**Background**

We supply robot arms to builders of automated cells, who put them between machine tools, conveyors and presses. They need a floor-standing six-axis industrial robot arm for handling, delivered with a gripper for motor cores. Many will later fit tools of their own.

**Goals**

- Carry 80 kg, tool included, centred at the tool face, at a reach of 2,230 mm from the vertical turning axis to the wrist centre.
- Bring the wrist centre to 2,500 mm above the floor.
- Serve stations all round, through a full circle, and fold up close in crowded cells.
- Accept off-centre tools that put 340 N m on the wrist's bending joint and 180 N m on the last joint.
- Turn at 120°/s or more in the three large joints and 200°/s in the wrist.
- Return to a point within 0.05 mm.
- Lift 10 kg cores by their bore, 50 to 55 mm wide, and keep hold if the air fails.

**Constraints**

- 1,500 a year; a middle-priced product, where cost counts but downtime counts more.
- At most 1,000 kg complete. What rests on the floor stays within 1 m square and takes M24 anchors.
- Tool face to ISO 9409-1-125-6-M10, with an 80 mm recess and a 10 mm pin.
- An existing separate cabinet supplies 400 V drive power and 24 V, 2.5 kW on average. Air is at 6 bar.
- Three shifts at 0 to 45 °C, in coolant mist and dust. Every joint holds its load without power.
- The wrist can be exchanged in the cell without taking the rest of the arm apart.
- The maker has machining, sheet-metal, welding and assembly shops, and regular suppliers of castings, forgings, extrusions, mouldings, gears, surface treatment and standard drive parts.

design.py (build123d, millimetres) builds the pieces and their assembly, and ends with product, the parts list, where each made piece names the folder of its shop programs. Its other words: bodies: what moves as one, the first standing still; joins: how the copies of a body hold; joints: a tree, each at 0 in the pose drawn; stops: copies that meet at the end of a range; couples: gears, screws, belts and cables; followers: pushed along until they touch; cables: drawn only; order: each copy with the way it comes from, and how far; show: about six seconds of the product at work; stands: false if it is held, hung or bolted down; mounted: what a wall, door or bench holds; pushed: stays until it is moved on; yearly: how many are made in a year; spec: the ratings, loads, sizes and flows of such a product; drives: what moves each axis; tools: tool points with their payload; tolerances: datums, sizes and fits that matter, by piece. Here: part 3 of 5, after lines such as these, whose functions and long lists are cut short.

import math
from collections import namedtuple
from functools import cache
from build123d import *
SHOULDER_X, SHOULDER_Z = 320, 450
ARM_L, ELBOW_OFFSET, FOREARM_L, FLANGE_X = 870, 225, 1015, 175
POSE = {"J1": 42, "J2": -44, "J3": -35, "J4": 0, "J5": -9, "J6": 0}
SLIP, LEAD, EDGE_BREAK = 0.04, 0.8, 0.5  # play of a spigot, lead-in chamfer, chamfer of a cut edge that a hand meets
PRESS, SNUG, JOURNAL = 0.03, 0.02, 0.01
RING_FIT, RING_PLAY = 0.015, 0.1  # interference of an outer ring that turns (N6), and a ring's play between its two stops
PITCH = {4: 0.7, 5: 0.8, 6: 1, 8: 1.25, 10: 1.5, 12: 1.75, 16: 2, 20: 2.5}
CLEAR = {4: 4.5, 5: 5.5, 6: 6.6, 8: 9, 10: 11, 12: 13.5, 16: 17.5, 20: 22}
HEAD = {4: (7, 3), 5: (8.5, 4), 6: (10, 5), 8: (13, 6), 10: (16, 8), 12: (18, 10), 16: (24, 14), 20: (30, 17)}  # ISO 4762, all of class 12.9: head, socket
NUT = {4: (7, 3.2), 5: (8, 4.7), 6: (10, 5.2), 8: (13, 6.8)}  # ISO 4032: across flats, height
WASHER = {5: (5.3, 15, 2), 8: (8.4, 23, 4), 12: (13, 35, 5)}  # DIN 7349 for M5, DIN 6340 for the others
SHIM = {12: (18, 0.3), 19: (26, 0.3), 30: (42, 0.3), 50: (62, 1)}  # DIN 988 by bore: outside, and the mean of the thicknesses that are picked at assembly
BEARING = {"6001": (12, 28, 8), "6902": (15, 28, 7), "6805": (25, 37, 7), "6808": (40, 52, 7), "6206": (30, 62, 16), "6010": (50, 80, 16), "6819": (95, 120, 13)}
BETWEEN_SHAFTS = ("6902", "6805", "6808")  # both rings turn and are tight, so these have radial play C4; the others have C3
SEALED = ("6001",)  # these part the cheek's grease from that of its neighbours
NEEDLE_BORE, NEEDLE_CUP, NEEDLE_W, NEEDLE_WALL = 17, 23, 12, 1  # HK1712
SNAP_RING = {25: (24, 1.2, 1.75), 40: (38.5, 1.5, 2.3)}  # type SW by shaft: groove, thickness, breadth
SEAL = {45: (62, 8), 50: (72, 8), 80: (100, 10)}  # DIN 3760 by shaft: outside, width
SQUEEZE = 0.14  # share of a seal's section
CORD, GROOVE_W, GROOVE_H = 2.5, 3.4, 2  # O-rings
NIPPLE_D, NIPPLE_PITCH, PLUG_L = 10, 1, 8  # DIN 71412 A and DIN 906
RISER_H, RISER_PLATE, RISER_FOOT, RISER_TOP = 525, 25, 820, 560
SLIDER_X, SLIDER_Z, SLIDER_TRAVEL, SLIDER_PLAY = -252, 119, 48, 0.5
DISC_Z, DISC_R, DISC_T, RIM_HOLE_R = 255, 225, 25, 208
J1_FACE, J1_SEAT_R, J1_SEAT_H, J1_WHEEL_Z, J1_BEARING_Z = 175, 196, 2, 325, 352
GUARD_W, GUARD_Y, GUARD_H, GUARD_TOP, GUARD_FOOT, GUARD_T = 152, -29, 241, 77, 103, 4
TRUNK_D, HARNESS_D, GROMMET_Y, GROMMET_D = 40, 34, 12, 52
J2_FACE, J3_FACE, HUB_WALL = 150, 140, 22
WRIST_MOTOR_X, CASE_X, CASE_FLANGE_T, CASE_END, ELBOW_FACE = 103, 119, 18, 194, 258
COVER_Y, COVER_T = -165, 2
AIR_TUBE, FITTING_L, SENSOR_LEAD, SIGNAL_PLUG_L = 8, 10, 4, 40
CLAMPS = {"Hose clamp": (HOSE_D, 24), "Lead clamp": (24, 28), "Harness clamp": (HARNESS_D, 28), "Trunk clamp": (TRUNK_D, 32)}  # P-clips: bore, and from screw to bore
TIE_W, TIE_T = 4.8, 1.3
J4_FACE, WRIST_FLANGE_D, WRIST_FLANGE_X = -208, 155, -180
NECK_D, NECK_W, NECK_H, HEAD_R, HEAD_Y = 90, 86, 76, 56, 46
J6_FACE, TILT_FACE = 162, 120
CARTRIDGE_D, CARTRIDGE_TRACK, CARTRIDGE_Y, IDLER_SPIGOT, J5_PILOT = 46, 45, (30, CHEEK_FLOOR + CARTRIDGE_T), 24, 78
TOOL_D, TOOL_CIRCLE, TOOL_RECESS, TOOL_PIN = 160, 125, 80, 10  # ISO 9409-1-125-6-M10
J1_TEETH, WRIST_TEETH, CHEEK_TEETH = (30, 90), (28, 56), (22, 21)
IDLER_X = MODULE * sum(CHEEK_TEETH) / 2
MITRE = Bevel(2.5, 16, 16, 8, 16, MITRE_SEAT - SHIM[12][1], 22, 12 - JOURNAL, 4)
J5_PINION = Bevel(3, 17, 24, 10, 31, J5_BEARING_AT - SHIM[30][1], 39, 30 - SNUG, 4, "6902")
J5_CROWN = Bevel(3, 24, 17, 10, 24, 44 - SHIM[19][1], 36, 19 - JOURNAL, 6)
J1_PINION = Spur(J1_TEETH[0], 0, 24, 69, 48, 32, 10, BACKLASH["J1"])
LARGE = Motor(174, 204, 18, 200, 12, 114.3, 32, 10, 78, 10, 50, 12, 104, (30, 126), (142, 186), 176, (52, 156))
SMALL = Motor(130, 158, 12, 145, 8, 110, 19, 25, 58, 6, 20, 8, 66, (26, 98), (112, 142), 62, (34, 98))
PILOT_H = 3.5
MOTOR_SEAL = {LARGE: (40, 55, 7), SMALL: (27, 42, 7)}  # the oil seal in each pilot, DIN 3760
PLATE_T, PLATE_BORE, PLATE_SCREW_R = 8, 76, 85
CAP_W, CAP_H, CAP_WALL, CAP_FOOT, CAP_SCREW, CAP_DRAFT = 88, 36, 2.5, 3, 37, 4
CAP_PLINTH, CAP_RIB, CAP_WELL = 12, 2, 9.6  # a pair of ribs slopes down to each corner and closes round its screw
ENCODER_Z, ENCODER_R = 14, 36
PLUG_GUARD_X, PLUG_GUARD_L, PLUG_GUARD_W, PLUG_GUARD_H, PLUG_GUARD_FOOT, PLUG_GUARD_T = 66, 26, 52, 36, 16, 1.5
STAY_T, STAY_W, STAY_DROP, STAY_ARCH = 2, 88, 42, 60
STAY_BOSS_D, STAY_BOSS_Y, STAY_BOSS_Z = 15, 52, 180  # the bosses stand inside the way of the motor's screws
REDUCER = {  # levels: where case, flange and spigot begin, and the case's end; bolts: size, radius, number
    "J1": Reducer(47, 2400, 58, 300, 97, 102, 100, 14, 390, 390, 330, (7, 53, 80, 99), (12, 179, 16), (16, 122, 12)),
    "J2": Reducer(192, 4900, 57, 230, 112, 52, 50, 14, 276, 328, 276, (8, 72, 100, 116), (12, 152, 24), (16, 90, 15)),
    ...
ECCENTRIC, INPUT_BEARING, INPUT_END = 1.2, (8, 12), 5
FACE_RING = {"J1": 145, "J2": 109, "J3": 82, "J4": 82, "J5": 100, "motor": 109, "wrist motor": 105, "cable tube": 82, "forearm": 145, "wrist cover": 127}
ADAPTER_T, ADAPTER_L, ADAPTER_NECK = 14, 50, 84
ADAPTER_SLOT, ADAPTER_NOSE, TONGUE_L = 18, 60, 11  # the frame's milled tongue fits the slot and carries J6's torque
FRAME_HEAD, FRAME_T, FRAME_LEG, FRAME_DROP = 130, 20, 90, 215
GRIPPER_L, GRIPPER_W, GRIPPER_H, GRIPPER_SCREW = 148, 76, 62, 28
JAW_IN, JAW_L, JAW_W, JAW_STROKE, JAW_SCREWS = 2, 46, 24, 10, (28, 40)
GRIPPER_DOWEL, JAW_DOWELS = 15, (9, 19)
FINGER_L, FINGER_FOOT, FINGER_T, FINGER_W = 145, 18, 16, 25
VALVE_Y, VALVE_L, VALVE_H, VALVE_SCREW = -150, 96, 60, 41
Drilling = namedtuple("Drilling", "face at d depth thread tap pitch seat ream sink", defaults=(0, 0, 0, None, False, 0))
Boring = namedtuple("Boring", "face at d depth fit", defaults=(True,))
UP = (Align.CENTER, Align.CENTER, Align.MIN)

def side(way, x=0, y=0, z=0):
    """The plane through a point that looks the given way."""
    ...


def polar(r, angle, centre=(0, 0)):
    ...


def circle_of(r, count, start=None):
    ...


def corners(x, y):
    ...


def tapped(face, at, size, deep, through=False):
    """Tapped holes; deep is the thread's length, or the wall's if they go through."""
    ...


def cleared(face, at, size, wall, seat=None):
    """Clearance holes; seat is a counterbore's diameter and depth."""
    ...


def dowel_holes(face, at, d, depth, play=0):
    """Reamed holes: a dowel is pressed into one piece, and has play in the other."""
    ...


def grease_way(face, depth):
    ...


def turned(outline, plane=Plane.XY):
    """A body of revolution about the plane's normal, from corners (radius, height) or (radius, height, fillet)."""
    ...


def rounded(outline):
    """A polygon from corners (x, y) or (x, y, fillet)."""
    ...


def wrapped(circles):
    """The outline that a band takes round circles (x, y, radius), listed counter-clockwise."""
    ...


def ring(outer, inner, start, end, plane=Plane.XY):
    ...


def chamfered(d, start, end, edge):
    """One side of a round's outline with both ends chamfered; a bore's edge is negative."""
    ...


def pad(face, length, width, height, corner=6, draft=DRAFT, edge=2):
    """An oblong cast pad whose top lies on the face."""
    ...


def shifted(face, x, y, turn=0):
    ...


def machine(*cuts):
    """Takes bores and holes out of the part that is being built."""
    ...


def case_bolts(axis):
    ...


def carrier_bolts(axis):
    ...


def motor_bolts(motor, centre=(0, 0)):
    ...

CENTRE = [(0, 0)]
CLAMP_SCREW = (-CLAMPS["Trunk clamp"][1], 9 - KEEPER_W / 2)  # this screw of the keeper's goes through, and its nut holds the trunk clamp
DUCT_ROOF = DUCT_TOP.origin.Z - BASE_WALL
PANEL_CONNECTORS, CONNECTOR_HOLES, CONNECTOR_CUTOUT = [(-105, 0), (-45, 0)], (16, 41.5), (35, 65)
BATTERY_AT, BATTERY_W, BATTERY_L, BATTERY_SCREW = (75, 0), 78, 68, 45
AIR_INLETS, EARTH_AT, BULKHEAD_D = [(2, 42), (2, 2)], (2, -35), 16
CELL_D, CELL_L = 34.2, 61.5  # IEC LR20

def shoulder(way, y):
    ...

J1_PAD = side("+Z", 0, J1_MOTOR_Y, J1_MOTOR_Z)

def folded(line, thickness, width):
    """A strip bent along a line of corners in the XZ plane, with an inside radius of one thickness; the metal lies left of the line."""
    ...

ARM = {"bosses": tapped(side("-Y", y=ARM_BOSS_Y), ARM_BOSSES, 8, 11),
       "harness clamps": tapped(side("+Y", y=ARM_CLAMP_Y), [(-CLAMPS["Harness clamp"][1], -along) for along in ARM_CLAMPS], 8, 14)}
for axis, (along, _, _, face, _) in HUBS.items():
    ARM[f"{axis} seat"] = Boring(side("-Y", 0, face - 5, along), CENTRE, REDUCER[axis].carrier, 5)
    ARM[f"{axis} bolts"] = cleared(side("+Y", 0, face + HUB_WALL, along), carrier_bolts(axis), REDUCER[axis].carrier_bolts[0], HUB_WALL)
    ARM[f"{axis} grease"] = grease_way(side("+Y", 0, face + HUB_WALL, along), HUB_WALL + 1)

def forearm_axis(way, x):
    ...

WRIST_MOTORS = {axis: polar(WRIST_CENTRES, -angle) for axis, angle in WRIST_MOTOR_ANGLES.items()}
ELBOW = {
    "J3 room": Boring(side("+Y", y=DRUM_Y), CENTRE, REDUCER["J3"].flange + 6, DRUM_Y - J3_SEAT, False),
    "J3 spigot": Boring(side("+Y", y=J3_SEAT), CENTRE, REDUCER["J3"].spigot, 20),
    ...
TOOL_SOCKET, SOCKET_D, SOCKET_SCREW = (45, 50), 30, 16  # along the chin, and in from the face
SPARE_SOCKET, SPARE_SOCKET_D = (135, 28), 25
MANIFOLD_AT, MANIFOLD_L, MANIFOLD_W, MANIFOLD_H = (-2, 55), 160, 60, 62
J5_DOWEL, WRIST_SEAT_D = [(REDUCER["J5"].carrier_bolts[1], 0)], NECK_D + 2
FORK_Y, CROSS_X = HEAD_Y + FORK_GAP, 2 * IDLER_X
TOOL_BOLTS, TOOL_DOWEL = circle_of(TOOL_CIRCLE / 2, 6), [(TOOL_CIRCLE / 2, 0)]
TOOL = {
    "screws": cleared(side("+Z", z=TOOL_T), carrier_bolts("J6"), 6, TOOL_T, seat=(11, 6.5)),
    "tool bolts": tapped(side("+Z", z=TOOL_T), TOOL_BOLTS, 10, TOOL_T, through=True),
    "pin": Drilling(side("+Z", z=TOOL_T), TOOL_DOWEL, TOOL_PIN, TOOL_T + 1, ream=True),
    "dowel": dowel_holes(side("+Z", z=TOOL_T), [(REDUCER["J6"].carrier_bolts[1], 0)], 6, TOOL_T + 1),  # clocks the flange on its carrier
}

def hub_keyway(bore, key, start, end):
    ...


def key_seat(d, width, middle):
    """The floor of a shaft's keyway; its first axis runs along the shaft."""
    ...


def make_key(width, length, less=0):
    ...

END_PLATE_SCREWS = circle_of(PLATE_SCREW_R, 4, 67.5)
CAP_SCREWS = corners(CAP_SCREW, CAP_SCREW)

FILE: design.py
PLUG_GUARD_SCREWS = [(PLUG_GUARD_X, sign * (PLUG_GUARD_W / 2 + 11)) for sign in (-1, 1)]
END_PLATE = {
    "screws": cleared(side("+Z", z=PLATE_T), END_PLATE_SCREWS, 4, PLATE_T, seat=(8, 4.5)),
    "threads": tapped(side("+Z", z=PLATE_T), CAP_SCREWS + PLUG_GUARD_SCREWS, 4, PLATE_T, through=True),
}


def octagon(across, corner):
    return rounded([(*at, corner) for at in circle_of(across / 2 / math.cos(math.pi / 8), 8)])


def make_motor_end_plate():
    with BuildPart() as part:
        with BuildSketch():
            add(octagon(LARGE.across, 5))
            Circle(PLATE_BORE / 2, mode=Mode.SUBTRACT)
        extrude(amount=PLATE_T)
        machine(*END_PLATE.values())
    return part.part


def cap_ribs():
    """The two ribs of the corner that lies on +x."""
    screw, root, top = math.hypot(CAP_SCREW, CAP_SCREW), CAP_W / 2 - 4, CAP_H - 5
    with BuildPart() as part:
        for width, taper, mode in ((CAP_WELL + 2 * CAP_RIB, 0.7, Mode.ADD), (CAP_WELL, -0.7, Mode.SUBTRACT)):
            with BuildSketch():
                SlotCenterToCenter(2 * screw, width)
            extrude(amount=CAP_H, taper=taper, mode=mode)
        extrude(Plane.XZ * rounded([(root, 0), (CAP_W, 0), (CAP_W, CAP_PLINTH), (screw + 2, CAP_PLINTH), (root, top)]), CAP_WELL, both=True, mode=Mode.INTERSECT)
    return part.part


def cap_form(inset):
    """Plinth and dome, drawn in by inset."""
    with BuildPart() as part:
        extrude(octagon(CAP_W - 2 * inset, 8 - inset), CAP_H - inset, taper=CAP_DRAFT)
        fillet(part.faces().sort_by(Axis.Z)[-1].edges(), 4 - inset)
        extrude(octagon(CAP_W + 1.5 - 2 * inset, 8 - inset), CAP_PLINTH - inset, taper=3)
    return part.part


def cap_skin():
    with BuildPart() as part:
        add(cap_form(0))
        add(pad(side("+Z", z=CAP_FOOT), CAP_W + 2, CAP_W + 2, CAP_FOOT, corner=9, edge=0))
        with PolarLocations(0, 4, 45):
            add(cap_ribs())
    return part.part


def make_encoder_cap():
    with BuildPart() as part:
        add(cap_skin())
        add(cap_form(CAP_WALL), mode=Mode.SUBTRACT)
        extrude(Plane.YZ * rounded([(-8.5, 0), (8.5, 0), (7, ENCODER_Z + 8, 5), (-7, ENCODER_Z + 8, 5)]), CAP_W, mode=Mode.SUBTRACT)
        with Locations(CAP_SCREWS):
            Cylinder(CLEAR[4] / 2, CAP_FOOT, align=UP, mode=Mode.SUBTRACT)
    return part.part


PLUG_GUARD_LINE = [(sign * x, z) for sign in (-1, 1) for x, z in [(PLUG_GUARD_W / 2, PLUG_GUARD_H), (PLUG_GUARD_W / 2, 0), (PLUG_GUARD_W / 2 + PLUG_GUARD_FOOT + 1, 0)][::sign]]


def make_plug_guard():
    with BuildPart() as part:
        add(folded(PLUG_GUARD_LINE, PLUG_GUARD_T, PLUG_GUARD_L))
        with Locations([(y, 0) for _, y in PLUG_GUARD_SCREWS]):
            Cylinder(2.5, PLUG_GUARD_T, align=UP, mode=Mode.SUBTRACT)
    return part.part


STAY_X = LARGE.across / 2 + STAY_T
STAY_LINE = [(PLUG_GUARD_X - PLUG_GUARD_L / 2, 0), (STAY_X, 0), (STAY_X, -2 * STAY_T)]
STAY_THREADS = tapped(side("+X", STAY_X, 0, STAY_BOSS_Z), [(-STAY_BOSS_Y, 0), (STAY_BOSS_Y, 0)], 6, 12)


def stay_yoke():
    """Its first axis runs down the motor's side from the end plate's top."""
    half = [(STAY_T, STAY_W / 2), (8, STAY_W / 2, 3), (24, STAY_BOSS_Y + 10, 6), (STAY_DROP, STAY_BOSS_Y + 10, 6), (STAY_DROP, STAY_ARCH / 2 + 8, 3), (12, STAY_ARCH / 2, 4)]
    with BuildSketch() as sketch:
        add(rounded(half + [(x, -y, *corner) for x, y, *corner in half[::-1]]))
        with Locations([(cap_level(LARGE) - STAY_BOSS_Z, y) for y, _ in STAY_THREADS.at]):
            Circle(3.5, mode=Mode.SUBTRACT)
    return sketch.sketch


def make_guard_stay():
    """Lies under the plug guard, and straddles the power socket down to two bosses of the motor."""
    with BuildPart() as part:
        add(folded(STAY_LINE, STAY_T, STAY_W))
        extrude(Plane((STAY_X, 0, 0), x_dir=(0, 0, -1), z_dir=(1, 0, 0)) * stay_yoke(), STAY_T)
        with Locations(PLUG_GUARD_SCREWS):
            Cylinder(2.5, STAY_T, align=UP, mode=Mode.SUBTRACT)
    return part.part


def stator_threads(motor):
    return tapped(side("+Z", z=motor.length), END_PLATE_SCREWS if motor is LARGE else CAP_SCREWS, 4, 7)


def rotor_thread(motor):
    return tapped(side("-Z", z=-motor.tip), CENTRE, motor.end_screw, 2 * motor.end_screw)


def cap_level(motor):
    return motor.length + PLATE_T * (motor is LARGE)


def plug_size(motor):
    return 40 if motor is LARGE else 22


def motor_socket(motor):
    return side("+X", motor.across / 2 + 8, 0, motor.socket)


def motor_bearings(motor):
    """Bore, outside, width, and where the two stand."""
    return motor.shaft + 8, motor.shaft + 40, 12, (4, motor.brake[0] - 13)


def motor_stator(motor):
    _, bearing, _, _ = motor_bearings(motor)
    room, size, seal = motor.across / 2 - 12, plug_size(motor), MOTOR_SEAL[motor][1] / 2
    with BuildPart() as part:
        with BuildSketch():
            RectangleRounded(motor.across, motor.across, motor.flange + 2)
            with Locations(motor_bolts(motor)):
                Circle(CLEAR[motor.screw] / 2, mode=Mode.SUBTRACT)
        extrude(amount=motor.flange)
        for start, end, less in ((motor.flange, motor.seams[0], 0), (*motor.seams, 2), (motor.seams[1], motor.length, 0)):
            extrude(Plane.XY.offset(start) * octagon(motor.across - less, 5), end - start)
        with Locations([(*at, motor.flange) for at in motor_bolts(motor)]):
            Cylinder(HEAD[motor.screw][0] / 2 + 2, motor.length, align=UP, mode=Mode.SUBTRACT)
        add(turned([(0, 0), (0, -PILOT_H), (motor.pilot / 2 - 0.5, -PILOT_H), ((motor.pilot - SLIP) / 2, 0.5 - PILOT_H), ((motor.pilot - SLIP) / 2, 0)]))
        add(pad(motor_socket(motor), size + 4, size + 4, 12, corner=3, draft=0, edge=0))
        add(ring(0.8 * size, 0, 0, 10, motor_socket(motor)))
        if motor is LARGE:
            add([ring(STAY_BOSS_D, 0, -28, 0, shifted(STAY_THREADS.face, *at)) for at in STAY_THREADS.at])
            machine(STAY_THREADS)
        add(turned([(0, -4), (seal, -4), (seal, 4), (bearing / 2, 4), (bearing / 2, 16), (room, 16), (room, motor.stack[0]), (motor.rotor / 2 + 1, motor.stack[0]),
                    (motor.rotor / 2 + 1, motor.stack[1] + 1), (bearing / 2, motor.stack[1] + 1), (bearing / 2, motor.brake[0]), (room, motor.brake[0]), (room, motor.brake[1]),
                    (8.5, motor.brake[1]), (8.5, motor.length), (0, motor.length)]), mode=Mode.SUBTRACT)
        machine(stator_threads(motor))
    return part.part


def motor_rotor(motor):
    r, journal, disc = (motor.shaft - SLIP) / 2, motor.shaft / 2 + 3.98, cap_level(motor) + 6
    with BuildPart() as part:
        add(turned([(0, -motor.tip), (r - LEAD, -motor.tip), (r, LEAD - motor.tip), (r, -motor.shoulder), (journal, -motor.shoulder), (journal, 16), (journal + 3, 16), (journal + 3, motor.stack[0]), (motor.rotor / 2, motor.stack[0]),
                    (motor.rotor / 2, motor.stack[1]), (journal, motor.stack[1]), (journal, motor.brake[1] - 1), (8, motor.brake[1] - 1), (8, disc), (24, disc), (24, disc + 2), (0, disc + 2)]))
        add(motor_key(motor) * make_key(motor.key, motor.key_l, SNUG), mode=Mode.SUBTRACT)
        machine(rotor_thread(motor))
    return part.part


def motor_key(motor):
    return key_seat(motor.shaft, motor.key, -(motor.shoulder + motor.tip) / 2)


def motor_bearing(motor):
    bore, outside, width, _ = motor_bearings(motor)
    return ring(outside, bore, 0, width)


def motor_seal(motor):
    """Its lip faces the gears' grease."""
    return Pos(0, 0, MOTOR_SEAL[motor][2] - PILOT_H) * Rot(180, 0, 0) * shaft_seal(*MOTOR_SEAL[motor])


def motor_brake(motor):
    """Magnet body, armature, friction disc and end plate."""
    (start, end), r, hub = motor.brake, motor.across / 2 - 12, motor.shaft / 2 + 4.3
    return turned([(hub, start), (r, start), (r, end - 14), (r - 4, end - 14), (r - 4, end - 9), (r - 12, end - 9), (r - 12, end - 5), (r - 4, end - 5), (r - 4, end), (hub, end)])


def motor_encoder(motor):
    top = cap_level(motor) + 28
    with BuildPart() as part:
        add(turned([(ENCODER_R - 9, motor.length), (ENCODER_R, motor.length), (ENCODER_R, top, 2), (0, top), (0, top - 3), (ENCODER_R - 9, top - 3)]))
        add(ring(12, 0, 0, 10, encoder_socket(motor)), mode=Mode.SUBTRACT)
    return part.part


def encoder_socket(motor):
    return side("+X", ENCODER_R - 7, 0, cap_level(motor) + ENCODER_Z)


def motor_encoder_board(motor):
    level = cap_level(motor) + 12
    with BuildPart() as part:
        add(ring(2 * ENCODER_R - 18, 0, level, level + 1.6))
        with Locations((0, 0, level + 1.6), (-14, 8, level + 1.6), (16, 0, level - 2.5)):
            Box(10, 10, 2.5, align=UP)
    return part.part


def power_plug(motor):
    d = plug_size(motor)
    with BuildPart() as part:
        add(turned([(0, 10), (0.4 * d, 10), (0.4 * d, 0), (0.55 * d, 0), (0.55 * d, 0.6 * d), (0.48 * d, 0.6 * d), (0.48 * d, 0.8 * d), (0.52 * d, 0.8 * d), (0.52 * d, d),
                    (0.45 * d, d), (0.45 * d, 2 * d, 0.2 * d), (0, 2 * d)], shifted(Plane.XY, 0, 0, 180)))
        add(turned([(0, 0), (0.36 * d, 0), (0.36 * d, 0.9 * d), (0.44 * d, 0.9 * d), (0.44 * d, 1.3 * d), (0.3 * d, 1.5 * d), (0, 1.5 * d)], side("+X", z=1.5 * d)))
    return part.part


def make_encoder_plug():
    return turned([(0, 0), (5.5, 0), (6, 0.5), (6, 18), (8, 18), (8, 44), (5, 58), (0, 58)])


# ================================================================ Reducers
def reducer_sizes(unit):
    """Where the discs begin and end, the main bearings' half section, and the cranks' circle and radius."""
    crank_circle = (unit.sun / 2 + unit.carrier / 2 - 4) / 2
    return round(0.38 * unit.length), round(0.8 * unit.length), min(round(0.03 * unit.carrier), (unit.spigot - unit.carrier) / 4), crank_circle, round(0.05 * unit.carrier)


def main_bearing_levels(unit):
    low, high, *_ = reducer_sizes(unit)
    width = unit.length - high - 1
    return width, (low - width, high)


def o_ring_level(axis):
    levels = REDUCER[axis].levels
    return levels[1] - 8 if axis == "J5" else levels[2] + 3.5


def carrier_threads(axis):
    unit = REDUCER[axis]
    return tapped(side("-Z"), carrier_bolts(axis), unit.carrier_bolts[0], reducer_sizes(unit)[0] - 3 * PITCH[unit.carrier_bolts[0]])


J6_OUTLET = grease_way(side("-Z", z=-PLUG_L / 2), PLUG_L)._replace(tap=PLUG_L)
CENTRE_BEARING_Z = REDUCER["J1"].length - BEARING["6819"][2]


def carrier_posts(unit, grow):
    """The three posts that tie the carrier's plates together through the discs."""
    _, _, section, crank_circle, _ = reducer_sizes(unit)
    inner, outer = crank_circle - 0.04 * unit.carrier - grow, unit.carrier / 2 - section - 2 + grow
    half = 29 + math.degrees(grow / inner)
    with BuildSketch() as post:
        with BuildLine():
            ThreePointArc(*(polar(outer, angle) for angle in (-half, 0, half)))
            Polyline(polar(outer, half), polar(inner, half), polar(inner, -half), polar(outer, -half))
        make_face()
    with BuildSketch() as posts:
        with PolarLocations(0, 3, 60):
            add(post.sketch)
    return posts.sketch

def reducer_case(axis):
    unit = REDUCER[axis]
    (start, flange, spigot, end), size = unit.levels, unit.case_bolts[0]
    section, (width, bearings), groove = reducer_sizes(unit)[2], main_bearing_levels(unit), o_ring_level(axis)
    with BuildPart() as part:
        add(turned([(unit.carrier / 2 + 0.5, start), (unit.body / 2 - LEAD, start), ((unit.body - SLIP) / 2, start + LEAD), ((unit.body - SLIP) / 2, flange), (unit.flange / 2 - SLIP / 2, flange),
                    (unit.flange / 2 - SLIP / 2, spigot), ((unit.spigot - SLIP) / 2, spigot), ((unit.spigot - SLIP) / 2, end - LEAD), (unit.spigot / 2 - LEAD, end), (unit.carrier / 2 + 0.5, end)]))
        for low, high in ((start, bearings[0] + width), (bearings[1], bearings[1] + width)):
            add(ring(unit.carrier + 2 * section, 0, low, high), mode=Mode.SUBTRACT)
        add(ring(unit.spigot, unit.spigot - 2 * GROOVE_H, groove - GROOVE_W / 2, groove + GROOVE_W / 2), mode=Mode.SUBTRACT)
        machine(cleared(side("-Z", z=flange), case_bolts(axis), size, spigot - flange))
        if axis == "J1":  # scallops for the screw heads
            machine(Boring(side("-Z", z=start), case_bolts(axis), 21, flange - start, False))
            with BuildSketch(Plane.XY.offset(flange)):
                with PolarLocations(unit.case_bolts[1] + 10, unit.case_bolts[2], 180 / unit.case_bolts[2]):
                    RectangleRounded(44, 36, 11)
            extrude(amount=-24, mode=Mode.SUBTRACT)
    return part.part


def reducer_carrier(axis):
    unit = REDUCER[axis]
    (low, high, section, crank_circle, crank_r), (width, bearings) = reducer_sizes(unit), main_bearing_levels(unit)
    with BuildPart() as part:
        add(ring(unit.carrier - SLIP, unit.bore, 0, low))
        extrude(Plane.XY.offset(low) * carrier_posts(unit, 0), high - low, dir=(0, 0, 1))
        add(ring(unit.carrier - SLIP, unit.bore, high, unit.length))
        add([ring(unit.carrier, unit.carrier - 2 * section, level, level + width) for level in bearings], mode=Mode.SUBTRACT)
        machine(Boring(side("+Z", z=unit.length), circle_of(crank_circle, 3, 0), 2 * crank_r, unit.length - low + 2, False))
        if axis == "J5":
            machine(cleared(side("+Z", z=unit.length), carrier_bolts(axis), 6, unit.length, seat=(11, 6)))
            add(turned([(32, 0), (32, -6), *chamfered(J5_PILOT - SLIP, -6, 0, LEAD)[:2], ((J5_PILOT - SLIP) / 2, 0)]))  # centres it in the wrist body
            machine(dowel_holes(side("-Z"), J5_DOWEL, 6, 10, SNUG))
        else:
            machine(carrier_threads(axis))
        if axis in WRIST_MOTORS:
            add(ring(unit.sun + 8 + SLIP, 0, INPUT_BEARING[0] - SLIP, INPUT_BEARING[1] + SLIP), mode=Mode.SUBTRACT)
        if axis == "J1":  # seats the centre gear's lower bearing
            add([ring(BEARING["6819"][1], 0, CENTRE_BEARING_Z, unit.length), ring(112, 0, CENTRE_BEARING_Z - 1, unit.length)], mode=Mode.SUBTRACT)
        if axis == "J6":  # centres the tool flange and closes the bore
            add(ring(TOOL_RECESS - SLIP, 0, -PLUG_L / 2, PLUG_L / 2))
            machine(J6_OUTLET, dowel_holes(side("-Z"), TOOL["dowel"].at, 6, 9, 0.1))
        else:
            add(ring(FACE_RING[axis] + CORD + GROOVE_W, FACE_RING[axis] + CORD - GROOVE_W, 0, GROOVE_H), mode=Mode.SUBTRACT)
    return part.part


def reducer_disc(axis):
    unit = REDUCER[axis]
    low, high, _, crank_circle, crank_r = reducer_sizes(unit)
    with BuildPart() as part:
        with BuildSketch():
            Circle(unit.carrier / 2 - ECCENTRIC)
            Circle(unit.bore / 2 + ECCENTRIC, mode=Mode.SUBTRACT)
            add(carrier_posts(unit, ECCENTRIC + 0.4), mode=Mode.SUBTRACT)
            with PolarLocations(crank_circle, 3):
                Circle(crank_r + 3, mode=Mode.SUBTRACT)
        extrude(amount=(high - low) / 2 - 0.4)
    return part.part


def reducer_crank(axis):
    """A crankshaft with its two eccentrics and its planet gear."""
    unit = REDUCER[axis]
    low, high, _, crank_circle, crank_r = reducer_sizes(unit)
    with BuildPart() as part:
        add(ring(2 * crank_r, 0, low - 2, unit.length + 2))
        with Locations((ECCENTRIC, 0, low), (-ECCENTRIC, 0, (low + high) / 2)):
            Cylinder(crank_r + 3, (high - low) / 2, align=UP)
        add(ring(2 * crank_circle - unit.sun - 1, 0, unit.length + 2, unit.length + 2 + unit.planets))
    return part.part


def reducer_bearing(axis):
    unit = REDUCER[axis]
    section = reducer_sizes(unit)[2]
    return ring(unit.carrier + 2 * section, unit.carrier - 2 * section + SLIP, 0, main_bearing_levels(unit)[0])


def reducer_centre_bearing():
    bore, outside, width = BEARING["6819"]
    return ring(outside, bore + SLIP, 0, width)


def reducer_seal(axis):
    unit = REDUCER[axis]
    section = reducer_sizes(unit)[2]
    return ring(unit.carrier + (2 + SQUEEZE) * section, unit.carrier - SQUEEZE * section, unit.levels[0], main_bearing_levels(unit)[1][0] - 1)


# Outline, key (width, length, middle, on diameter) and end thread of the input gears that don't sit on a motor's shaft; the bevels' seats are ground to m5
INPUT = {
    "J1": ([(42, CENTRE_BEARING_Z), (47.5, CENTRE_BEARING_Z), (47.5, REDUCER["J1"].length), (50, REDUCER["J1"].length),
            (50, 140), (55, 140), (55, J1_WHEEL_Z - J1_FACE), (50 + PRESS / 2, J1_WHEEL_Z - J1_FACE), (50 + PRESS / 2, J1_BEARING_Z - J1_FACE - 1),
            (49.5, J1_BEARING_Z - J1_FACE), (47.5 + JOURNAL / 2, J1_BEARING_Z - J1_FACE), (47.5 + JOURNAL / 2, J1_BEARING_Z - J1_FACE + 13), (42, J1_BEARING_Z - J1_FACE + 13)], (8, 18, J1_WHEEL_Z - J1_FACE + 10, 100), None),
    "J4": ([(18, 8), (22, 8), (22, 72), (31, 72), (31, 105), (24.5, 105), (23.5, 104), (23.5, 75), (18, 75)], None, None),
    "J5": ([(0, -21.5), (9, -21.5), (9.5 + JOURNAL / 2, -21), (9.5 + JOURNAL / 2, -2), (12, -2), (12, 55), (0, 55)], (6, 14, -12, 19), tapped(side("-Z", z=-21.5), CENTRE, 8, 16)),
    "J6": ([(0, 10), (10, 10), (10, 46), (6 + JOURNAL / 2, 46), (6 + JOURNAL / 2, 59), (5.5, 59.5), (0, 59.5)], (4, 12, 52.5, 12), tapped(side("+Z", z=59.5), CENTRE, 5, 11)),
}


def reducer_input(axis):
    with BuildPart() as part:
        if axis in INPUT:
            outline, key, thread = INPUT[axis]
            add(turned(outline))
            if key:
                add(key_seat(key[3], key[0], key[2]) * make_key(*key[:2], SNUG), mode=Mode.SUBTRACT)
            else:
                add(hub_keyway(47, 6, 75, 105), mode=Mode.SUBTRACT)
            if thread:
                machine(thread)
            if axis in WRIST_MOTORS:
                add(ring(REDUCER[axis].sun + 8, REDUCER[axis].sun - 2, *INPUT_BEARING))
        else:  # bore and keyway are blind toward the grease, and a skirt carries the seal's track over the motor's shoulder
            length, skirt = J1_PINION.length, motor_bearings(LARGE)[0] / 2 + 0.5
            add(turned([*chamfered(REDUCER[axis].sun, -INPUT_END, length + INPUT_END, 1.5), (skirt, length + INPUT_END), (skirt, length),
                        *chamfered(LARGE.shaft, 0, length, -0.5)[:1:-1], (LARGE.shaft / 2, 0), (6.5, 0), (6.5, -INPUT_END)]))
            add(hub_keyway(LARGE.shaft, LARGE.key, 0, J1_PINION.length), mode=Mode.SUBTRACT)
    return part.part


# ================================================================ Gripper
ADAPTER_SCREWS, ADAPTER_FLOOR = [(-16, 0), (16, 0)], 10
ADAPTER_OUTSIDE = [((TOOL_RECESS - SLIP) / 2 - LEAD, -5), ((TOOL_RECESS - SLIP) / 2, LEAD - 5), ((TOOL_RECESS - SLIP) / 2, 0), *chamfered(TOOL_D, 0, ADAPTER_T, LEAD),
                   (ADAPTER_NECK / 2 + 3, ADAPTER_T), (ADAPTER_NECK / 2, ADAPTER_T + 3), (ADAPTER_NECK / 2, ADAPTER_NOSE - 2), (ADAPTER_NECK / 2 - 2, ADAPTER_NOSE)]
ADAPTER_INSIDE = [(30, -5), (30, ADAPTER_L - ADAPTER_FLOOR), (0, ADAPTER_L - ADAPTER_FLOOR)]
ADAPTER = {
    "bolts": cleared(side("+Z", z=ADAPTER_T), TOOL_BOLTS, 10, ADAPTER_T),
    "pin": Drilling(side("+Z", z=ADAPTER_T), TOOL_DOWEL, TOOL_PIN + 0.05, ADAPTER_T + 1, ream=True),
    "screws": cleared(side("+Z", z=ADAPTER_L), ADAPTER_SCREWS, 10, ADAPTER_FLOOR),
    "dowel": dowel_holes(side("+Z", z=ADAPTER_L), CENTRE, 8, ADAPTER_FLOOR + 1, SLIP),
}
GRIPPER_SCREWS = [(-GRIPPER_SCREW, 0), (GRIPPER_SCREW, 0)]
GRIPPER_DOWELS = [(-GRIPPER_DOWEL, 0), (GRIPPER_DOWEL, 0)]
FRAME = {
    "adapter": tapped(side("-X", -FRAME_HEAD / 2, 0, FRAME_T / 2), ADAPTER_SCREWS, 10, 20),
    "gripper": tapped(side("-Y", 0, -FRAME_DROP, FRAME_T / 2), GRIPPER_SCREWS, 8, 18),
    "valve": tapped(side("-X", -FRAME_LEG / 2, VALVE_Y, FRAME_T / 2), [(-VALVE_SCREW, 0), (VALVE_SCREW, 0)], 5, 12),
}
FRAME["adapter dowel"] = dowel_holes(FRAME["adapter"].face, CENTRE, 8, 13)
FRAME["gripper dowels"] = dowel_holes(FRAME["gripper"].face, GRIPPER_DOWELS, 6, 10)
FINGER_DOWELS = dowel_holes(side("-Y", 0, 0, FINGER_W / 2), [(x, 0) for x in JAW_DOWELS], 6, 10)
FINGER_HOLES = cleared(side("+Y", 0, FINGER_FOOT, FINGER_W / 2), [(x, 0) for x in JAW_SCREWS], 6, FINGER_FOOT)
JAW_THREADS = tapped(side("+Z", z=GRIPPER_H + 2), [(x, 0) for x in JAW_SCREWS], 6, 11)


def make_gripper_adapter():
    with BuildPart() as part:
        add(turned([*ADAPTER_OUTSIDE, (0, ADAPTER_NOSE), *ADAPTER_INSIDE[::-1]]))
        with Locations((0, 0, ADAPTER_L)):
            Box(TOOL_D, ADAPTER_SLOT, ADAPTER_NOSE - ADAPTER_L, align=UP, mode=Mode.SUBTRACT)
        machine(*ADAPTER.values())
    return part.part


def frame_outline():
    head, leg = circle_of(FRAME_HEAD / 2 / math.cos(math.pi / 8), 8, -22.5)[:6], FRAME_LEG / 2
    neck = head[0][1] - FRAME_HEAD / 2 + leg
    with BuildSketch() as sketch:
        add(rounded([*((*at, 5) for at in head), (-leg, neck, 10), (-leg, -FRAME_DROP, 3), (leg, -FRAME_DROP, 3), (leg, neck, 10)]))
        with Locations((0, -90), (0, -150)):
            Circle(20, mode=Mode.SUBTRACT)
    return sketch.sketch


def make_gripper_frame():
    with BuildPart() as part:
        extrude(frame_outline(), FRAME_T)
        with BuildSketch(FRAME["adapter"].face):
            Rectangle(FRAME_HEAD, FRAME_T + 2)
            Rectangle(FRAME_HEAD, ADAPTER_SLOT - SLIP, mode=Mode.SUBTRACT)
        extrude(amount=-TONGUE_L, mode=Mode.SUBTRACT)
        machine(*FRAME.values())
    return part.part


def finger_outline(stock=0):
    back = JAW_IN + FINGER_T
    return rounded([(JAW_IN, -stock), (JAW_IN + JAW_L, -stock), (JAW_IN + JAW_L, FINGER_FOOT, 2), (back, FINGER_FOOT, 4), (back, FINGER_L - 12), (back - 5, FINGER_L, 2), (JAW_IN, FINGER_L, 2)])


def make_finger():
    with BuildPart() as part:
        extrude(finger_outline(), FINGER_W)
        machine(FINGER_HOLES, FINGER_DOWELS)
    return part.part


def jaw_slide(length, play):
    half = JAW_W / 2 + play
    with BuildPart() as part:
        outline = [(half, GRIPPER_H + 2), (half, GRIPPER_H - 8 + play), (half + 5, GRIPPER_H - 8 + play), (half + 5, GRIPPER_H - 18 - play)]
        extrude(Plane.YZ.offset(JAW_IN) * rounded(outline + [(-y, z) for y, z in outline[::-1]]), length)
    return part.part


def push_in(face, tube=AIR_TUBE):
    """A fitting for air tube, or a lead's gland."""
    return ring(tube + 5, tube, 0, FITTING_L, face)


GRIPPER_PORTS, GRIPPER_GLAND = [side("+Y", x, GRIPPER_W / 2, 14) for x in (28, 48)], side("+Y", -44, GRIPPER_W / 2, 14)


def make_gripper_body():
    with BuildPart() as part:
        with BuildSketch():
            RectangleRounded(GRIPPER_L, GRIPPER_W, 4)
        extrude(amount=GRIPPER_H)
        add([push_in(port) for port in GRIPPER_PORTS])
        add(push_in(GRIPPER_GLAND, SENSOR_LEAD))
        with PolarLocations(0, 2):
            add(jaw_slide(JAW_L + JAW_STROKE, 0.03), mode=Mode.SUBTRACT)
        machine(cleared(side("+Z", z=GRIPPER_H), [at[::-1] for at in GRIPPER_SCREWS], 8, GRIPPER_H, seat=(14, 32)))
        machine(dowel_holes(side("-Z"), [at[::-1] for at in GRIPPER_DOWELS], 6, 10, SLIP))
    return part.part


def make_gripper_jaw():
    with BuildPart() as part:
        add(jaw_slide(JAW_L, 0))
        machine(JAW_THREADS, dowel_holes(JAW_THREADS.face, FINGER_DOWELS.at, 6, 10, SLIP))
    return part.part


def valve_stations(length, count):
    return [length * ((k + 0.5) / count - 0.5) for k in range(count)]


# Air and current enter the manifold from behind
SUB_BASE_L, CHECK_BASE_L, CHECK_W = MANIFOLD_L - 30, 2 * VALVE_SCREW - 14, 36
MANIFOLD_SUPPLY, MANIFOLD_EXHAUST = (side(way, sign * SUB_BASE_L / 2, 18, 20) for way, sign in (("-X", -1), ("+X", 1)))
VALVE_SOCKET, SENSOR_SOCKET = (Drilling(side(way, sign * SUB_BASE_L / 2, -18, 20), CENTRE, 11, 11, 12, 10, 1) for way, sign in (("-X", -1), ("+X", 1)))  # M12 x 1, IEC 61076-2-101
MANIFOLD_OUTLETS = [side("-Y", x, -MANIFOLD_W / 2, z) for x in valve_stations(SUB_BASE_L, 4) for z in (10, 29)]
CHECK_INLETS = [side("+Z", x, 0, VALVE_H) for x in valve_stations(CHECK_BASE_L, 2)]
CHECK_OUTLETS = [side("-Y", x, -CHECK_W / 2, 17) for x in valve_stations(CHECK_BASE_L, 2)]


def valve_block(length, width, height, base, count, ports):
    """A sub-base with its valves and push-in fittings."""
    with BuildPart() as part:
        Box(length, width, 7, align=UP)
        Box(base, width, 0.6 * height, align=UP)
        with GridLocations(base / count, 0, count, 1):
            Box(base / count - 3, width - 6, height, align=UP)
        add([push_in(port) for port in ports])
        machine(cleared(side("+Z", z=7), [(sign * (base / 2 + 7), 0) for sign in (-1, 1)], 5, 7), *(Boring(port, CENTRE, AIR_TUBE, 5, False) for port in ports))
    return part.part


def make_valve_manifold():
    with BuildPart() as part:
        add(valve_block(MANIFOLD_L, MANIFOLD_W, MANIFOLD_H, SUB_BASE_L, 4, [MANIFOLD_SUPPLY, *MANIFOLD_OUTLETS]))
        add(turned([(0, 0), (7.5, 0), (7.5, 26, 3), (0, 26)], MANIFOLD_EXHAUST))
        machine(VALVE_SOCKET, SENSOR_SOCKET)
    return part.part


def make_gripper_valve():
    return valve_block(VALVE_L, CHECK_W, VALVE_H, CHECK_BASE_L, 2, CHECK_INLETS + CHECK_OUTLETS)


# ================================================================ Standard parts
def make_cap_screw(size, length):
    head, socket = HEAD[size]
    with BuildPart() as part:
        add(turned([(0, -length), (0.45 * size, -length), (size / 2, size / 20 - length), (size / 2, 0), (head / 2, 0), (head / 2, 0.9 * size), (head / 2 - size / 10, size), (0, size)]))
        with BuildSketch(Plane.XY.offset(size)):
            RegularPolygon(socket / 2, 6, major_radius=False)
        extrude(amount=-0.55 * size, mode=Mode.SUBTRACT)
    return part.part


def make_washer(bore, outside, thick):
    return ring(outside, bore, 0, thick)


def make_dowel(d, length):
    return turned([(0, 0), *chamfered(d, 0, length, 0.6), (0, length)])


def bearing_ring(number, which):
    bore, outside, width = (v / k for v, k in zip(BEARING[number], (2, 2, 1)))
    depth = outside - bore
    with BuildPart() as balls:
        with Locations((0, 0, width / 2)):
            Torus(bore + depth / 2, 0.28 * depth - 0.02 * (which == "balls"))
    if which == "balls":
        return balls.part
    with BuildPart() as part:
        add(ring(2 * bore + 0.6 * depth, 2 * bore, 0, width) if which == "inner" else ring(2 * outside, 2 * outside - 0.5 * depth, 0, width))
        add(balls.part, mode=Mode.SUBTRACT)
    return part.part


def make_needle_cup():
    with BuildPart() as part:
        add(ring(NEEDLE_CUP, NEEDLE_BORE + 1, 0, NEEDLE_W))
        add(ring(NEEDLE_CUP - 2 * NEEDLE_WALL, 0, NEEDLE_WALL, NEEDLE_W - NEEDLE_WALL), mode=Mode.SUBTRACT)
    return part.part


def make_needles():
    return ring(NEEDLE_CUP - 2 * NEEDLE_WALL - SLIP, NEEDLE_BORE + SLIP, NEEDLE_WALL + RING_PLAY, NEEDLE_W - NEEDLE_WALL - RING_PLAY)


def snap_ring(shaft):
    groove, thick, breadth = SNAP_RING[shaft]
    with BuildPart() as part:
        with BuildSketch():
            Circle(groove / 2 + breadth)
            Circle(groove / 2, mode=Mode.SUBTRACT)
            Rectangle(shaft, 2 * breadth, align=(Align.MIN, Align.CENTER), mode=Mode.SUBTRACT)
        extrude(amount=thick)
    return part.part


def shaft_seal(shaft, outside, width):
    return turned([(shaft / 2 + 1, 0), (outside / 2 + 0.15, 0), (outside / 2 + 0.15, width), (outside / 2 - 2, width), (outside / 2 - 2, 2), (shaft / 2 + 3, 2), (shaft / 2 + 3, width - 1), (shaft / 2 - 0.5, width - 1), (shaft / 2 - 0.5, width - 3)])


def o_ring(axis):
    """The O-ring round a reducer's spigot."""
    r = REDUCER[axis].spigot / 2 - GROOVE_H / 2
    with BuildPart() as part:
        Torus(r, CORD / 2)
    return part.part


def face_ring(bore):
    """An O-ring between a face at z = 0 and the one above it."""
    with BuildPart() as part:
        with Locations((0, 0, GROOVE_H / 2)):
            Torus((bore + CORD) / 2, CORD / 2)
    return part.part


def hexagon(across, start, end):
    with BuildPart() as part:
        with BuildSketch(Plane.XY.offset(start)):
            RegularPolygon(across / 2, 6, major_radius=False)
        extrude(amount=end - start)
    return part.part


def make_grease_nipple():
    with BuildPart() as part:
        add(turned([(0, -5.5), (NIPPLE_D / 2 - 0.6, -5.5), (NIPPLE_D / 2, -4.9), (NIPPLE_D / 2, 3), (3, 3), (2.45, 4.4), (2.45, 5.8), (3.25, 6.8), (3.25, 7.9), (1.6, 10.5), (0, 10.5)]))
        add(hexagon(11, 0, 3), rotation=(0, 0, 30))
        add(ring(2.5, 0, -5.5, 3), mode=Mode.SUBTRACT)
    return part.part


def make_screw_plug():
    with BuildPart() as part:
        add(turned([(0, -PLUG_L), *chamfered(NIPPLE_D, -PLUG_L, 0, 0.6), (0, 0)]))
        with BuildSketch():
            RegularPolygon(2.5, 6, major_radius=False)
        extrude(amount=-4, mode=Mode.SUBTRACT)
    return part.part


def make_blanking_plug():
    return turned([(0, -14), (4, -14), (4, 0), (9, 0), (9, 8, 2), (0, 8)])


def make_signal_plug():
    return turned([(0, -8), (5.5, -8), (6, -7.5), (6, 0), (7.5, 0), (7.5, 10), (6.5, 10), (6.5, SIGNAL_PLUG_L - 12), (4.5, SIGNAL_PLUG_L), (0, SIGNAL_PLUG_L)])


def cable_tie(*leads):
    """Drawn tight round leads (x, y, radius) that run along z; its head lies on the first."""
    with BuildPart() as part:
        with BuildSketch():
            for grow, mode in ((TIE_T, Mode.ADD), (0, Mode.SUBTRACT)):
                add(wrapped([(x, y, r + grow) for x, y, r in leads]), mode=mode)
        extrude(amount=TIE_W / 2, both=True)
        with Locations((leads[0][0] + leads[0][2] + TIE_T / 2, leads[0][1])):
            Box(5, 8, 8, align=(Align.MIN, Align.CENTER, Align.CENTER))
    return part.part


def make_dust_cap():
    stem, barb = SPARE_SOCKET_D / 2 - 0.1, SPARE_SOCKET_D / 2 + 0.4
    return turned([(0, 10), (stem - 1.2, 10), (stem - 1.2, -7), (stem - 0.4, -7), (barb, -COVER_T - 0.5), (barb, -COVER_T), (stem, -COVER_T), (stem, 0), (stem + 3, 0), (stem + 3, 12, 2), (0, 12)])


def make_tie_mount():
    with BuildPart() as part:
        Box(22, 10, 3, align=UP)
        with GridLocations(19, 0, 2, 1):
            Box(3, 10, 7, align=UP)
        with Locations((0, 0, 3.5)):
            Box(22, 5, 2, align=UP, mode=Mode.SUBTRACT)
        machine(cleared(side("+Z", z=3), CENTRE, 5, 3))
    return part.part


def make_bulkhead_fitting():
    with BuildPart() as part:
        add(hexagon(22, 0, 6))
        add(turned([(0, -18), (BULKHEAD_D / 2, -18), (BULKHEAD_D / 2, 0), (10, 0), (10, 18, 1), (0, 18)]))
        Cylinder(4, 40, mode=Mode.SUBTRACT)
    return part.part


def make_nut(size, across, height):
    with BuildPart() as part:
        add(hexagon(across, 0, height))
        Cylinder(size / 2, height, align=UP, mode=Mode.SUBTRACT)
    return part.part


def make_base_connector():
    with BuildPart() as part:
        add(pad(side("+Z", z=4), 43, 93, 4, corner=3, draft=0, edge=0))
        add(pad(side("+Z", z=29), 41, 72, 26, corner=4, draft=0, edge=1))
        add(pad(side("-Z", z=-16), CONNECTOR_CUTOUT[0] - 1, CONNECTOR_CUTOUT[1] - 1, 17, corner=3, draft=0, edge=0))
        add(pad(side("-Z", z=14), 34, 64, 16, corner=2, draft=0, edge=0), mode=Mode.SUBTRACT)
        machine(cleared(side("+Z", z=4), corners(*CONNECTOR_HOLES), 4, 4))
    return part.part


def make_tool_socket():
    with BuildPart() as part:
        add(pad(side("+Z", z=4), 42, 42, 4, corner=4, draft=0, edge=0))
        add(turned([(0, -14), (SOCKET_D / 2, -14), (SOCKET_D / 2, 18), (18, 18), (18, 36, 2), (0, 36)]))
        machine(cleared(side("+Z", z=4), corners(SOCKET_SCREW, SOCKET_SCREW), 4, 4))
    return part.part


CELL_PLACES = corners(CELL_D / 2 + 1, CELL_D / 2 + 1)


def battery_plate(thick):
    with BuildPart() as part:
        add(pad(side("+Z", z=thick), 2 * BATTERY_SCREW + 12, 2 * BATTERY_SCREW + 12, thick, draft=0, edge=0))
        machine(cleared(side("+Z", z=thick), corners(BATTERY_SCREW, BATTERY_SCREW), 4, thick))
    return part.part


def make_battery_case():
    with BuildPart() as part:
        add(battery_plate(4))
        add(pad(side("-Z", z=4 - BATTERY_L), BATTERY_W, BATTERY_W, BATTERY_L - 2, corner=14, draft=0))
        machine(Boring(side("+Z", z=4), CELL_PLACES, CELL_D + 0.4, CELL_L, False))
    return part.part


def make_d_cell():
    return ring(CELL_D, 0, 0, CELL_L)


REGULATOR_THREAD = tapped(side("+Z"), CENTRE, 8, 16)


def make_air_regulator():
    with BuildPart() as part:
        add(pad(side("-Z", z=-44), 40, 40, 44, draft=0))
        add(turned([(0, 0), (14, 0), (14, 34), (20, 34), (19, 70, 4), (0, 70)], side("+X", z=-21)))
        add([push_in(side(way, 0, y, -21)) for way, y in (("-Y", -20), ("+Y", 20))])
        machine(REGULATOR_THREAD)
    return part.part


def make_clamp(d, reach):
    with BuildPart() as part:
        with BuildSketch(Plane.YZ):
            with Locations((-reach, 0)):
                Rectangle(reach + 11, 4, align=Align.MIN)
            with Locations((-reach, d / 2 + 3)):
                Circle(d / 2 + 3)
                Circle(d / 2, mode=Mode.SUBTRACT)
        extrude(amount=10, both=True)
        machine(cleared(side("+Z", z=4), CENTRE, 8, 4))
    return part.part


def make_grommet():
    """It is slit, and closes round the harness."""
    neck, lip, bore = GROMMET_D / 2, GROMMET_D / 2 + 3, TRUNK_D / 2
    with BuildPart() as part:
        add(turned([(bore, -3, 1), (lip, -3, 1), (lip, 0), (neck, 0), (neck, GUARD_T), (lip, GUARD_T), (lip, GUARD_T + 3, 1), (bore, GUARD_T + 3, 1)]))
        Box(0.3, GROMMET_D, GROMMET_D, align=(Align.CENTER, Align.MAX, Align.CENTER), mode=Mode.SUBTRACT)
    return part.part


# ================================================================ Pieces
YELLOW, RED, GREY, BLACK = "#f2c811 paint", "#c8161d paint", "#3b3d40 paint", "#161618 paint"
IRON, MILD, SHEET, GEAR, ALLOY, ALUMINIUM = "ductile iron", "mild steel S235", "steel DC01", "case-hardening steel 16MnCr5", "alloy steel 42CrMo4", "aluminium 6061-T6"
MADE = [
    (MILD, BLACK, ["Riser foot", "Riser top", "Riser wall", "Riser gusset"]),
    (IRON, GREY, ["Base"]),
    (IRON, YELLOW, ["Turret", "Lower arm"]),
    ("aluminium A356", YELLOW, ["Elbow housing", "Forearm"]),
    (IRON, YELLOW, ["Wrist body", "Tilting housing"]),
    (MILD, YELLOW, ["Motor plate", "Side cover"]),
    ("structural steel S355", YELLOW, ["Harness guard", "Stop dog"]),
    ("structural steel S355", GREY, ["Stop keeper"]),
    ("steel C45", "blackened steel", ["Stop slider"]),
    (SHEET, YELLOW, ["Harness strap", "Elbow cover", "Port plate"]),
    (SHEET, GREY, ["Connector panel"]),
    (SHEET, RED, ["Plug guard"]),
    (SHEET, "zinc steel", ["Valve bracket", "Zero mark"]),
    ("structural steel S355", "zinc steel", ["Finger"]),
    (ALUMINIUM, YELLOW, ["Wrist cover"]),
    (ALUMINIUM, RED, ["Motor end plate"]),
    (ALUMINIUM, "aluminium", ["Gripper adapter", "Gripper frame"]),
    ("PC-ABS", "#c8161d plastic", ["Encoder cap"]),
    ("rubber NBR", "black rubber", ["Stop pad", "Elbow stop pad", "Lug pad", "Stop buffer", "Side gasket"]),
    (ALLOY, "blackened steel", ["Tool flange"]),
    (ALLOY, "steel", ["J4 shaft", "J5 shaft", "J6 shaft", "Cross shaft"]),
    (MILD, "blackened steel", ["Cable tube", "Tube flange"]),
    ("steel C45", "steel", ["Bearing cartridge", "Idler bush", "Neck spacer", "Bearing retainer"]),
    (GEAR, "steel", ["J1 pinion", "J1 wheel", "End pinion", "Mid pinion", "J4 wheel", "J5 wheel", "J6 wheel", "Cheek gear", "Idler gear"]),
    ("steel C45", "steel", ["Bearing collar", "Bearing sleeve"]),
    (MILD, "steel", ["J4 wheel plate", "J5 wheel plate"]),
    (SHEET, RED, ["Guard stay"]),
]
PIECES = {name: {"folder": name.lower().replace(" ", "_"), "material": material, "finish": finish} for material, finish, names in MADE for name in names}


def listed(vector):
    return [round(v, 6) for v in vector]


def buy(name, sold_as, material="steel", finish="steel", grams=None, holes=None, thread=None):
    """Lists a bought piece with its tapped holes, or with a thread (male, diameter, pitch, length) on its axis."""
    PIECES[name] = {"bought": sold_as, "material": material, "finish": finish}
    if grams:
        PIECES[name]["grams"] = round(grams)
    if holes:
        PIECES[name]["threads"] = [{"male": False, "d": cut.thread, "pitch": cut.pitch, "from": listed(cut.face.from_local_coords((*at, 0))),
                                    "to": listed(cut.face.from_local_coords((*at, -cut.tap)))} for cut in (holes if isinstance(holes, list) else [holes]) for at in cut.at]
    if thread:
        PIECES[name]["threads"] = [{"male": thread[0], "d": thread[1], "pitch": thread[2], "from": [0, 0, 0], "to": [0, 0, thread[3]]}]


MOTOR_NAME = {LARGE: "Large motor", SMALL: "Wrist motor"}
for motor, kg, sold_as in ((LARGE, 24, "AC servo motor 5.5 kW, 30 N m, 4000 rpm, flange 174, with oil seal, absolute encoder and 24 V brake 35 N m"),
                           (SMALL, 9, "AC servo motor 2.5 kW, 8 N m, 4000 rpm, flange 130, with oil seal, absolute encoder and 24 V brake 8 N m")):
    name = MOTOR_NAME[motor]
    buy(f"{name} stator", sold_as, finish=BLACK, grams=570 * kg, holes=[stator_threads(motor)] + [STAY_THREADS] * (motor is LARGE))
    buy(f"{name} rotor", sold_as, grams=260 * kg, holes=rotor_thread(motor))
    buy(f"{name} bearing", sold_as, grams=12 * kg)
    buy(f"{name} seal", sold_as, "rubber FKM", "black rubber", 12)
    buy(f"{name} brake", sold_as, grams=130 * kg)
    buy(f"{name} encoder", sold_as, "aluminium", "black plastic", 180)
    buy(f"{name} encoder board", sold_as, "FR4", "green plastic", 12)
    buy(f"{name} plug", f"angled circular power and brake plug, keyed, shell {plug_size(motor)}, {46 if motor is LARGE else 23} A", "aluminium", BLACK, 5 * plug_size(motor))
for axis, unit in REDUCER.items():
    sold_as = f"two-stage cycloidal reducer {unit.ratio}:1, rated {unit.rated} N m, {unit.flange} across, with angular-contact main bearings"
    buy(f"{axis} reducer case", sold_as, finish=BLACK, grams=340 * unit.kg)
    buy(f"{axis} reducer carrier", sold_as, finish="blackened steel", grams=370 * unit.kg, holes=[carrier_threads(axis)] * (axis != "J5") + [J6_OUTLET] * (axis == "J6"))
    buy(f"{axis} reducer disc", sold_as, grams=60 * unit.kg)
    buy(f"{axis} reducer crank", sold_as)
    buy(f"{axis} reducer bearing", sold_as, grams=30 * unit.kg)
    buy(f"{axis} reducer seal", sold_as, "rubber FKM", "black rubber", 3 * unit.kg)
    buy(f"{axis} reducer input", sold_as, holes=INPUT[axis][2] if axis in INPUT else None)
    buy(f"{axis} O-ring", f"O-ring {unit.spigot - 2 * GROOVE_H} x {CORD}, NBR", "rubber NBR", "black rubber")
    if axis == "J1":
        buy("J1 reducer centre bearing", sold_as, grams=300)
for number, sizes in BEARING.items():
    for which in ("inner", "balls", "outer"):
        kind = number + "-2RS" * (number in SEALED)
        buy(f"Bearing {number} {which}", "deep groove ball bearing {} C{}, {} x {} x {}".format(kind, 4 if number in BETWEEN_SHAFTS else 3, *sizes), "bearing steel 100Cr6")
for which in ("cup", "needles"):
    buy(f"Needle bearing {which}", f"drawn cup needle bearing HK{NEEDLE_BORE}{NEEDLE_W}, {NEEDLE_BORE} x {NEEDLE_CUP} x {NEEDLE_W}", "bearing steel 100Cr6")
for shaft, (groove, thick, _) in SNAP_RING.items():
    buy(f"Snap ring {shaft}", f"shaft snap ring SW {shaft} x {thick}, circlip without lugs, groove {groove} x {thick + RING_PLAY:.1f}", "spring steel", "blackened steel")
    PIECES[f"Snap ring {shaft}"]["flexible"] = True
# A gear maker generates the bevels, grinds their flanks after hardening, and marks each pair with its mounting distance.
for name, gear in (("Mitre gear", MITRE), ("J5 bevel pinion", J5_PINION), ("J5 bevel gear", J5_CROWN)):
    buy(name, f"ground straight bevel gear of a matched pair, module {gear.module}, {gear.teeth} teeth, case-hardened 60 HRC, DIN 3965 grade 6, finish-bored {gear.bore:.0f} with keyway", GEAR)
for shaft, sizes in SEAL.items():
    buy(f"Shaft seal {shaft}", "rotary shaft seal {} x {} x {}, type A, fkm".format(shaft, *sizes), "rubber FKM", "black rubber")
for size in WASHER:
    buy(f"End washer M{size}", f"heavy washer DIN {7349 if size < 6 else 6340} M{size}")
for size in NUT:
    buy(f"Nut M{size}", f"ISO4032 M{size}")
for bore, (outside, _) in SHIM.items():
    buy(f"Shim {bore}", f"shim ring DIN 988 {bore} x {outside}, thickness picked at assembly")
buy("Washer M12", "ISO7089 M12", finish="blackened steel")
buy("Seal washer M12", "bonded sealing washer M12, steel with a vulcanised lip")
buy("Encoder plug", "10-pole keyed encoder plug", "PBT-GF30", "black plastic", 20)
buy("Grease nipple", "grease nipple M10x1, DIN 71412 A, straight", finish="blackened steel", thread=(True, NIPPLE_D, NIPPLE_PITCH, -5.5))
buy("Screw plug", "taper hexagon-socket screw plug M10x1, DIN 906, with thread sealant", finish="blackened steel", thread=(True, NIPPLE_D, NIPPLE_PITCH, -PLUG_L))
buy("Blanking plug", "blanking plug for an 8 mm push-in fitting", "PBT-GF30", "white plastic", 3)
buy("Dust cap", f"snap-in dust cap for a {SPARE_SOCKET_D} mm panel hole", "LDPE", "white plastic", 4)
buy("Tie mount", "cable tie saddle for M5", "PA6", "black plastic", 1)
buy("Bulkhead fitting", "push-in bulkhead air fitting M16x1.5", "brass", "nickel", thread=(True, BULKHEAD_D, 1.5, -18))
buy("Bulkhead nut", "panel nut M16x1.5", "brass", "nickel", thread=(False, BULKHEAD_D, 1.5, 6))
buy("Base connector", "heavy-duty modular connector, bulkhead housing size 10B, keyed", "aluminium", "grey paint", 260)
buy("Tool socket", "24-pole circular tool socket with its cable plug", "aluminium", "aluminium", 90)
buy("Battery case", "panel battery case for 4 D cells, with contacts and lid", "ABS", "black plastic", 150)
buy("Battery lid", "panel battery case for 4 D cells, with contacts and lid", "ABS", "black plastic", 60)
buy("D cell", "alkaline cell LR20 1.5 V", grams=140)
buy("Valve manifold", "manifold with four 5/2 solenoid valves, 24 V, push-in supply and outlets, silencer, M12 valve and sensor sockets", "aluminium", "light grey paint", 900, [VALVE_SOCKET, SENSOR_SOCKET])
buy("Signal plug", "straight M12 cable plug, IEC 61076-2-101", "PBT-GF30", "black plastic", 15, thread=(True, 12, 1, -8))
buy("Cable tie", f"nylon cable tie {TIE_W} x 120", "PA6", "white plastic", 1)
buy("Long cable tie", f"nylon cable tie {TIE_W} x 160", "PA6", "white plastic", 1)
buy("Gripper valve", "sub-base with two air-piloted check valves, push-in inlets and outlets", "aluminium", "aluminium", 350)
buy("Air regulator", "air pressure regulator, 10 bar, with push-in ports", "aluminium", "#a8321c plastic", 250, REGULATOR_THREAD)
for name, (bore, _) in CLAMPS.items():
    buy(name, f"cushioned P-clip {bore} for M8", finish="zinc steel", grams=bore + 5)
buy("Grommet", f"slit rubber grommet {TRUNK_D} x {GROMMET_D} x {GUARD_T}", "rubber NBR", "black rubber")
buy("Gripper body", "two-jaw parallel gripper actuator with double-acting air cylinder, 2700 N at 6 bar, with position sensors", "aluminium", "grey paint", 1450)
buy("Gripper jaw", "two-jaw parallel gripper actuator with double-acting air cylinder, 2700 N at 6 bar, with position sensors", grams=180, holes=JAW_THREADS)

# ================================================================ Places
TURRET_AT = Pos(0, 0, RISER_H)
BASE_AT = TURRET_AT * Rot(0, 0, -POSE["J1"])
ARM_AT = TURRET_AT * Pos(SHOULDER_X, 0, SHOULDER_Z) * Rot(0, POSE["J2"], 0)
ELBOW_AT = ARM_AT * Pos(0, 0, ARM_L) * Rot(0, -POSE["J3"], 0)
FOREARM_AT = ELBOW_AT * Pos(0, 0, ELBOW_OFFSET)
WRIST_AT = FOREARM_AT * Pos(FOREARM_L, 0, 0) * Rot(POSE["J4"], 0, 0)
TILT_AT = WRIST_AT * Rot(0, -POSE["J5"], 0)
FLANGE_AT = TILT_AT * Rot(POSE["J6"] + 90, 0, 0) * side("+X", J6_FACE).location
FLIP = Rot(180, 0, 0)


def lift(z):
    return Pos(0, 0, z)


def spin(angle):
    return Rot(0, 0, angle)


def point(place, at=(0, 0, 0)):
    return listed((place * Pos(*at)).position)


def way(place, along=(0, 0, 1)):
    return listed(((place * Pos(*along)).position - place.position).normalized())


def meshed(mate, mate_teeth, place, teeth):
    """The place, turned so that its spur gear meshes with the mate's."""
    at = (mate.inverse() * place).position
    line = math.degrees(math.atan2(at.Y, at.X))
    return mate * Pos(at) * spin(line + 180 - 180 / teeth + line * mate_teeth / teeth)


def bevel_meshed(mate, gear, axis_place):
    """The place of a bevel gear that shares the mate's apex and meshes with it."""
    axis = (mate.inverse() * Pos(*way(axis_place)) * mate).position
    line = math.degrees(math.atan2(axis.Y, axis.X))
    return Plane(mate.position, x_dir=way(mate), z_dir=way(axis_place)).location * spin((180 + line * gear.mate) / gear.teeth)


REDUCER_AT = {  # the carrier's body and place, the case's body and place
    "J1": ("base", BASE_AT * lift(J1_FACE), "turret", TURRET_AT * lift(J1_FACE)),
    "J2": ("lower arm", ARM_AT * side("-Y", y=J2_FACE).location, "turret", TURRET_AT * shoulder("-Y", J2_FACE).location),
    "J3": ("lower arm", ARM_AT * side("-Y", 0, J3_FACE, ARM_L).location, "elbow", ELBOW_AT * side("-Y", y=J3_FACE).location),
    "J4": ("wrist", WRIST_AT * side("-X", J4_FACE).location, "elbow", FOREARM_AT * side("-X", FOREARM_L + J4_FACE).location),
    "J5": ("wrist", WRIST_AT * side("-Y", y=-HEAD_Y).location, "tilt", TILT_AT * side("-Y", y=-HEAD_Y).location),
    "J6": ("flange", FLANGE_AT * FLIP, "tilt", TILT_AT * side("-X", J6_FACE).location),
}

MOTOR_AT = {
    "J1": TURRET_AT * J1_PAD.location,
    "J2": TURRET_AT * shoulder("-Y", 0).location * spin(180),
    "J3": ELBOW_AT * side("-Y").location * spin(180),
    **{axis: ELBOW_AT * forearm_axis("-X", WRIST_MOTOR_X).location * Pos(*at) * spin(-90 if axis == "J6" else 180) for axis, at in WRIST_MOTORS.items()},
}
CLAMP_AT = {  # the harness is held on both sides of J1, J2 and J3
    "base": BASE_AT * side("-Z", SLIDER_X - CLAMP_SCREW[1], CLAMP_SCREW[0], DUCT_ROOF).location,
    "turret": TURRET_AT * Pos(*polar(RIM_HOLE_R, 120), DISC_Z + DISC_T) * spin(210),
    **{end: ARM_AT * shifted(ARM["harness clamps"].face, *at, 90).location for end, at in zip(("arm foot", "arm head"), ARM["harness clamps"].at)},
    "elbow": ELBOW_AT * ELBOW["far pad"].face.location * spin(-90),
}
PLUG_TURN = {"J1": -90, "J2": 0, "J3": 0, "J4": 150, "J5": 150, "J6": 90}
SPINS = {  # every shaft that turns inside a link
    "J1 centre gear": REDUCER_AT["J1"][3],
    "J4 shaft": FOREARM_AT * side("-X", FOREARM_L).location,
    "J5 shaft": WRIST_AT * side("-X").location * spin(180),
    "J6 shaft": WRIST_AT * side("-X").location,
    "J2 rotor": MOTOR_AT["J2"],
    "J3 rotor": MOTOR_AT["J3"],
}
SPINS["J1 rotor"] = meshed(SPINS["J1 centre gear"], J1_TEETH[1], MOTOR_AT["J1"], J1_TEETH[0])
for axis in WRIST_MOTORS:
    SPINS[f"{axis} rotor"] = meshed(SPINS[f"{axis} shaft"], WRIST_TEETH[1], MOTOR_AT[axis], WRIST_TEETH[0])
SPINS["J5 input"] = bevel_meshed(SPINS["J5 shaft"], J5_CROWN, REDUCER_AT["J5"][1])
SPINS["first cross shaft"] = bevel_meshed(SPINS["J6 shaft"], MITRE, TILT_AT * side("+Y").location)
SPINS["idler"] = meshed(SPINS["first cross shaft"], CHEEK_TEETH[0], TILT_AT * Pos(IDLER_X, 0, 0), CHEEK_TEETH[1])
SPINS["second cross shaft"] = meshed(SPINS["idler"], CHEEK_TEETH[1], TILT_AT * Pos(CROSS_X, 0, 0), CHEEK_TEETH[0])
SPINS["J6 input"] = bevel_meshed(SPINS["second cross shaft"], MITRE, FLANGE_AT)
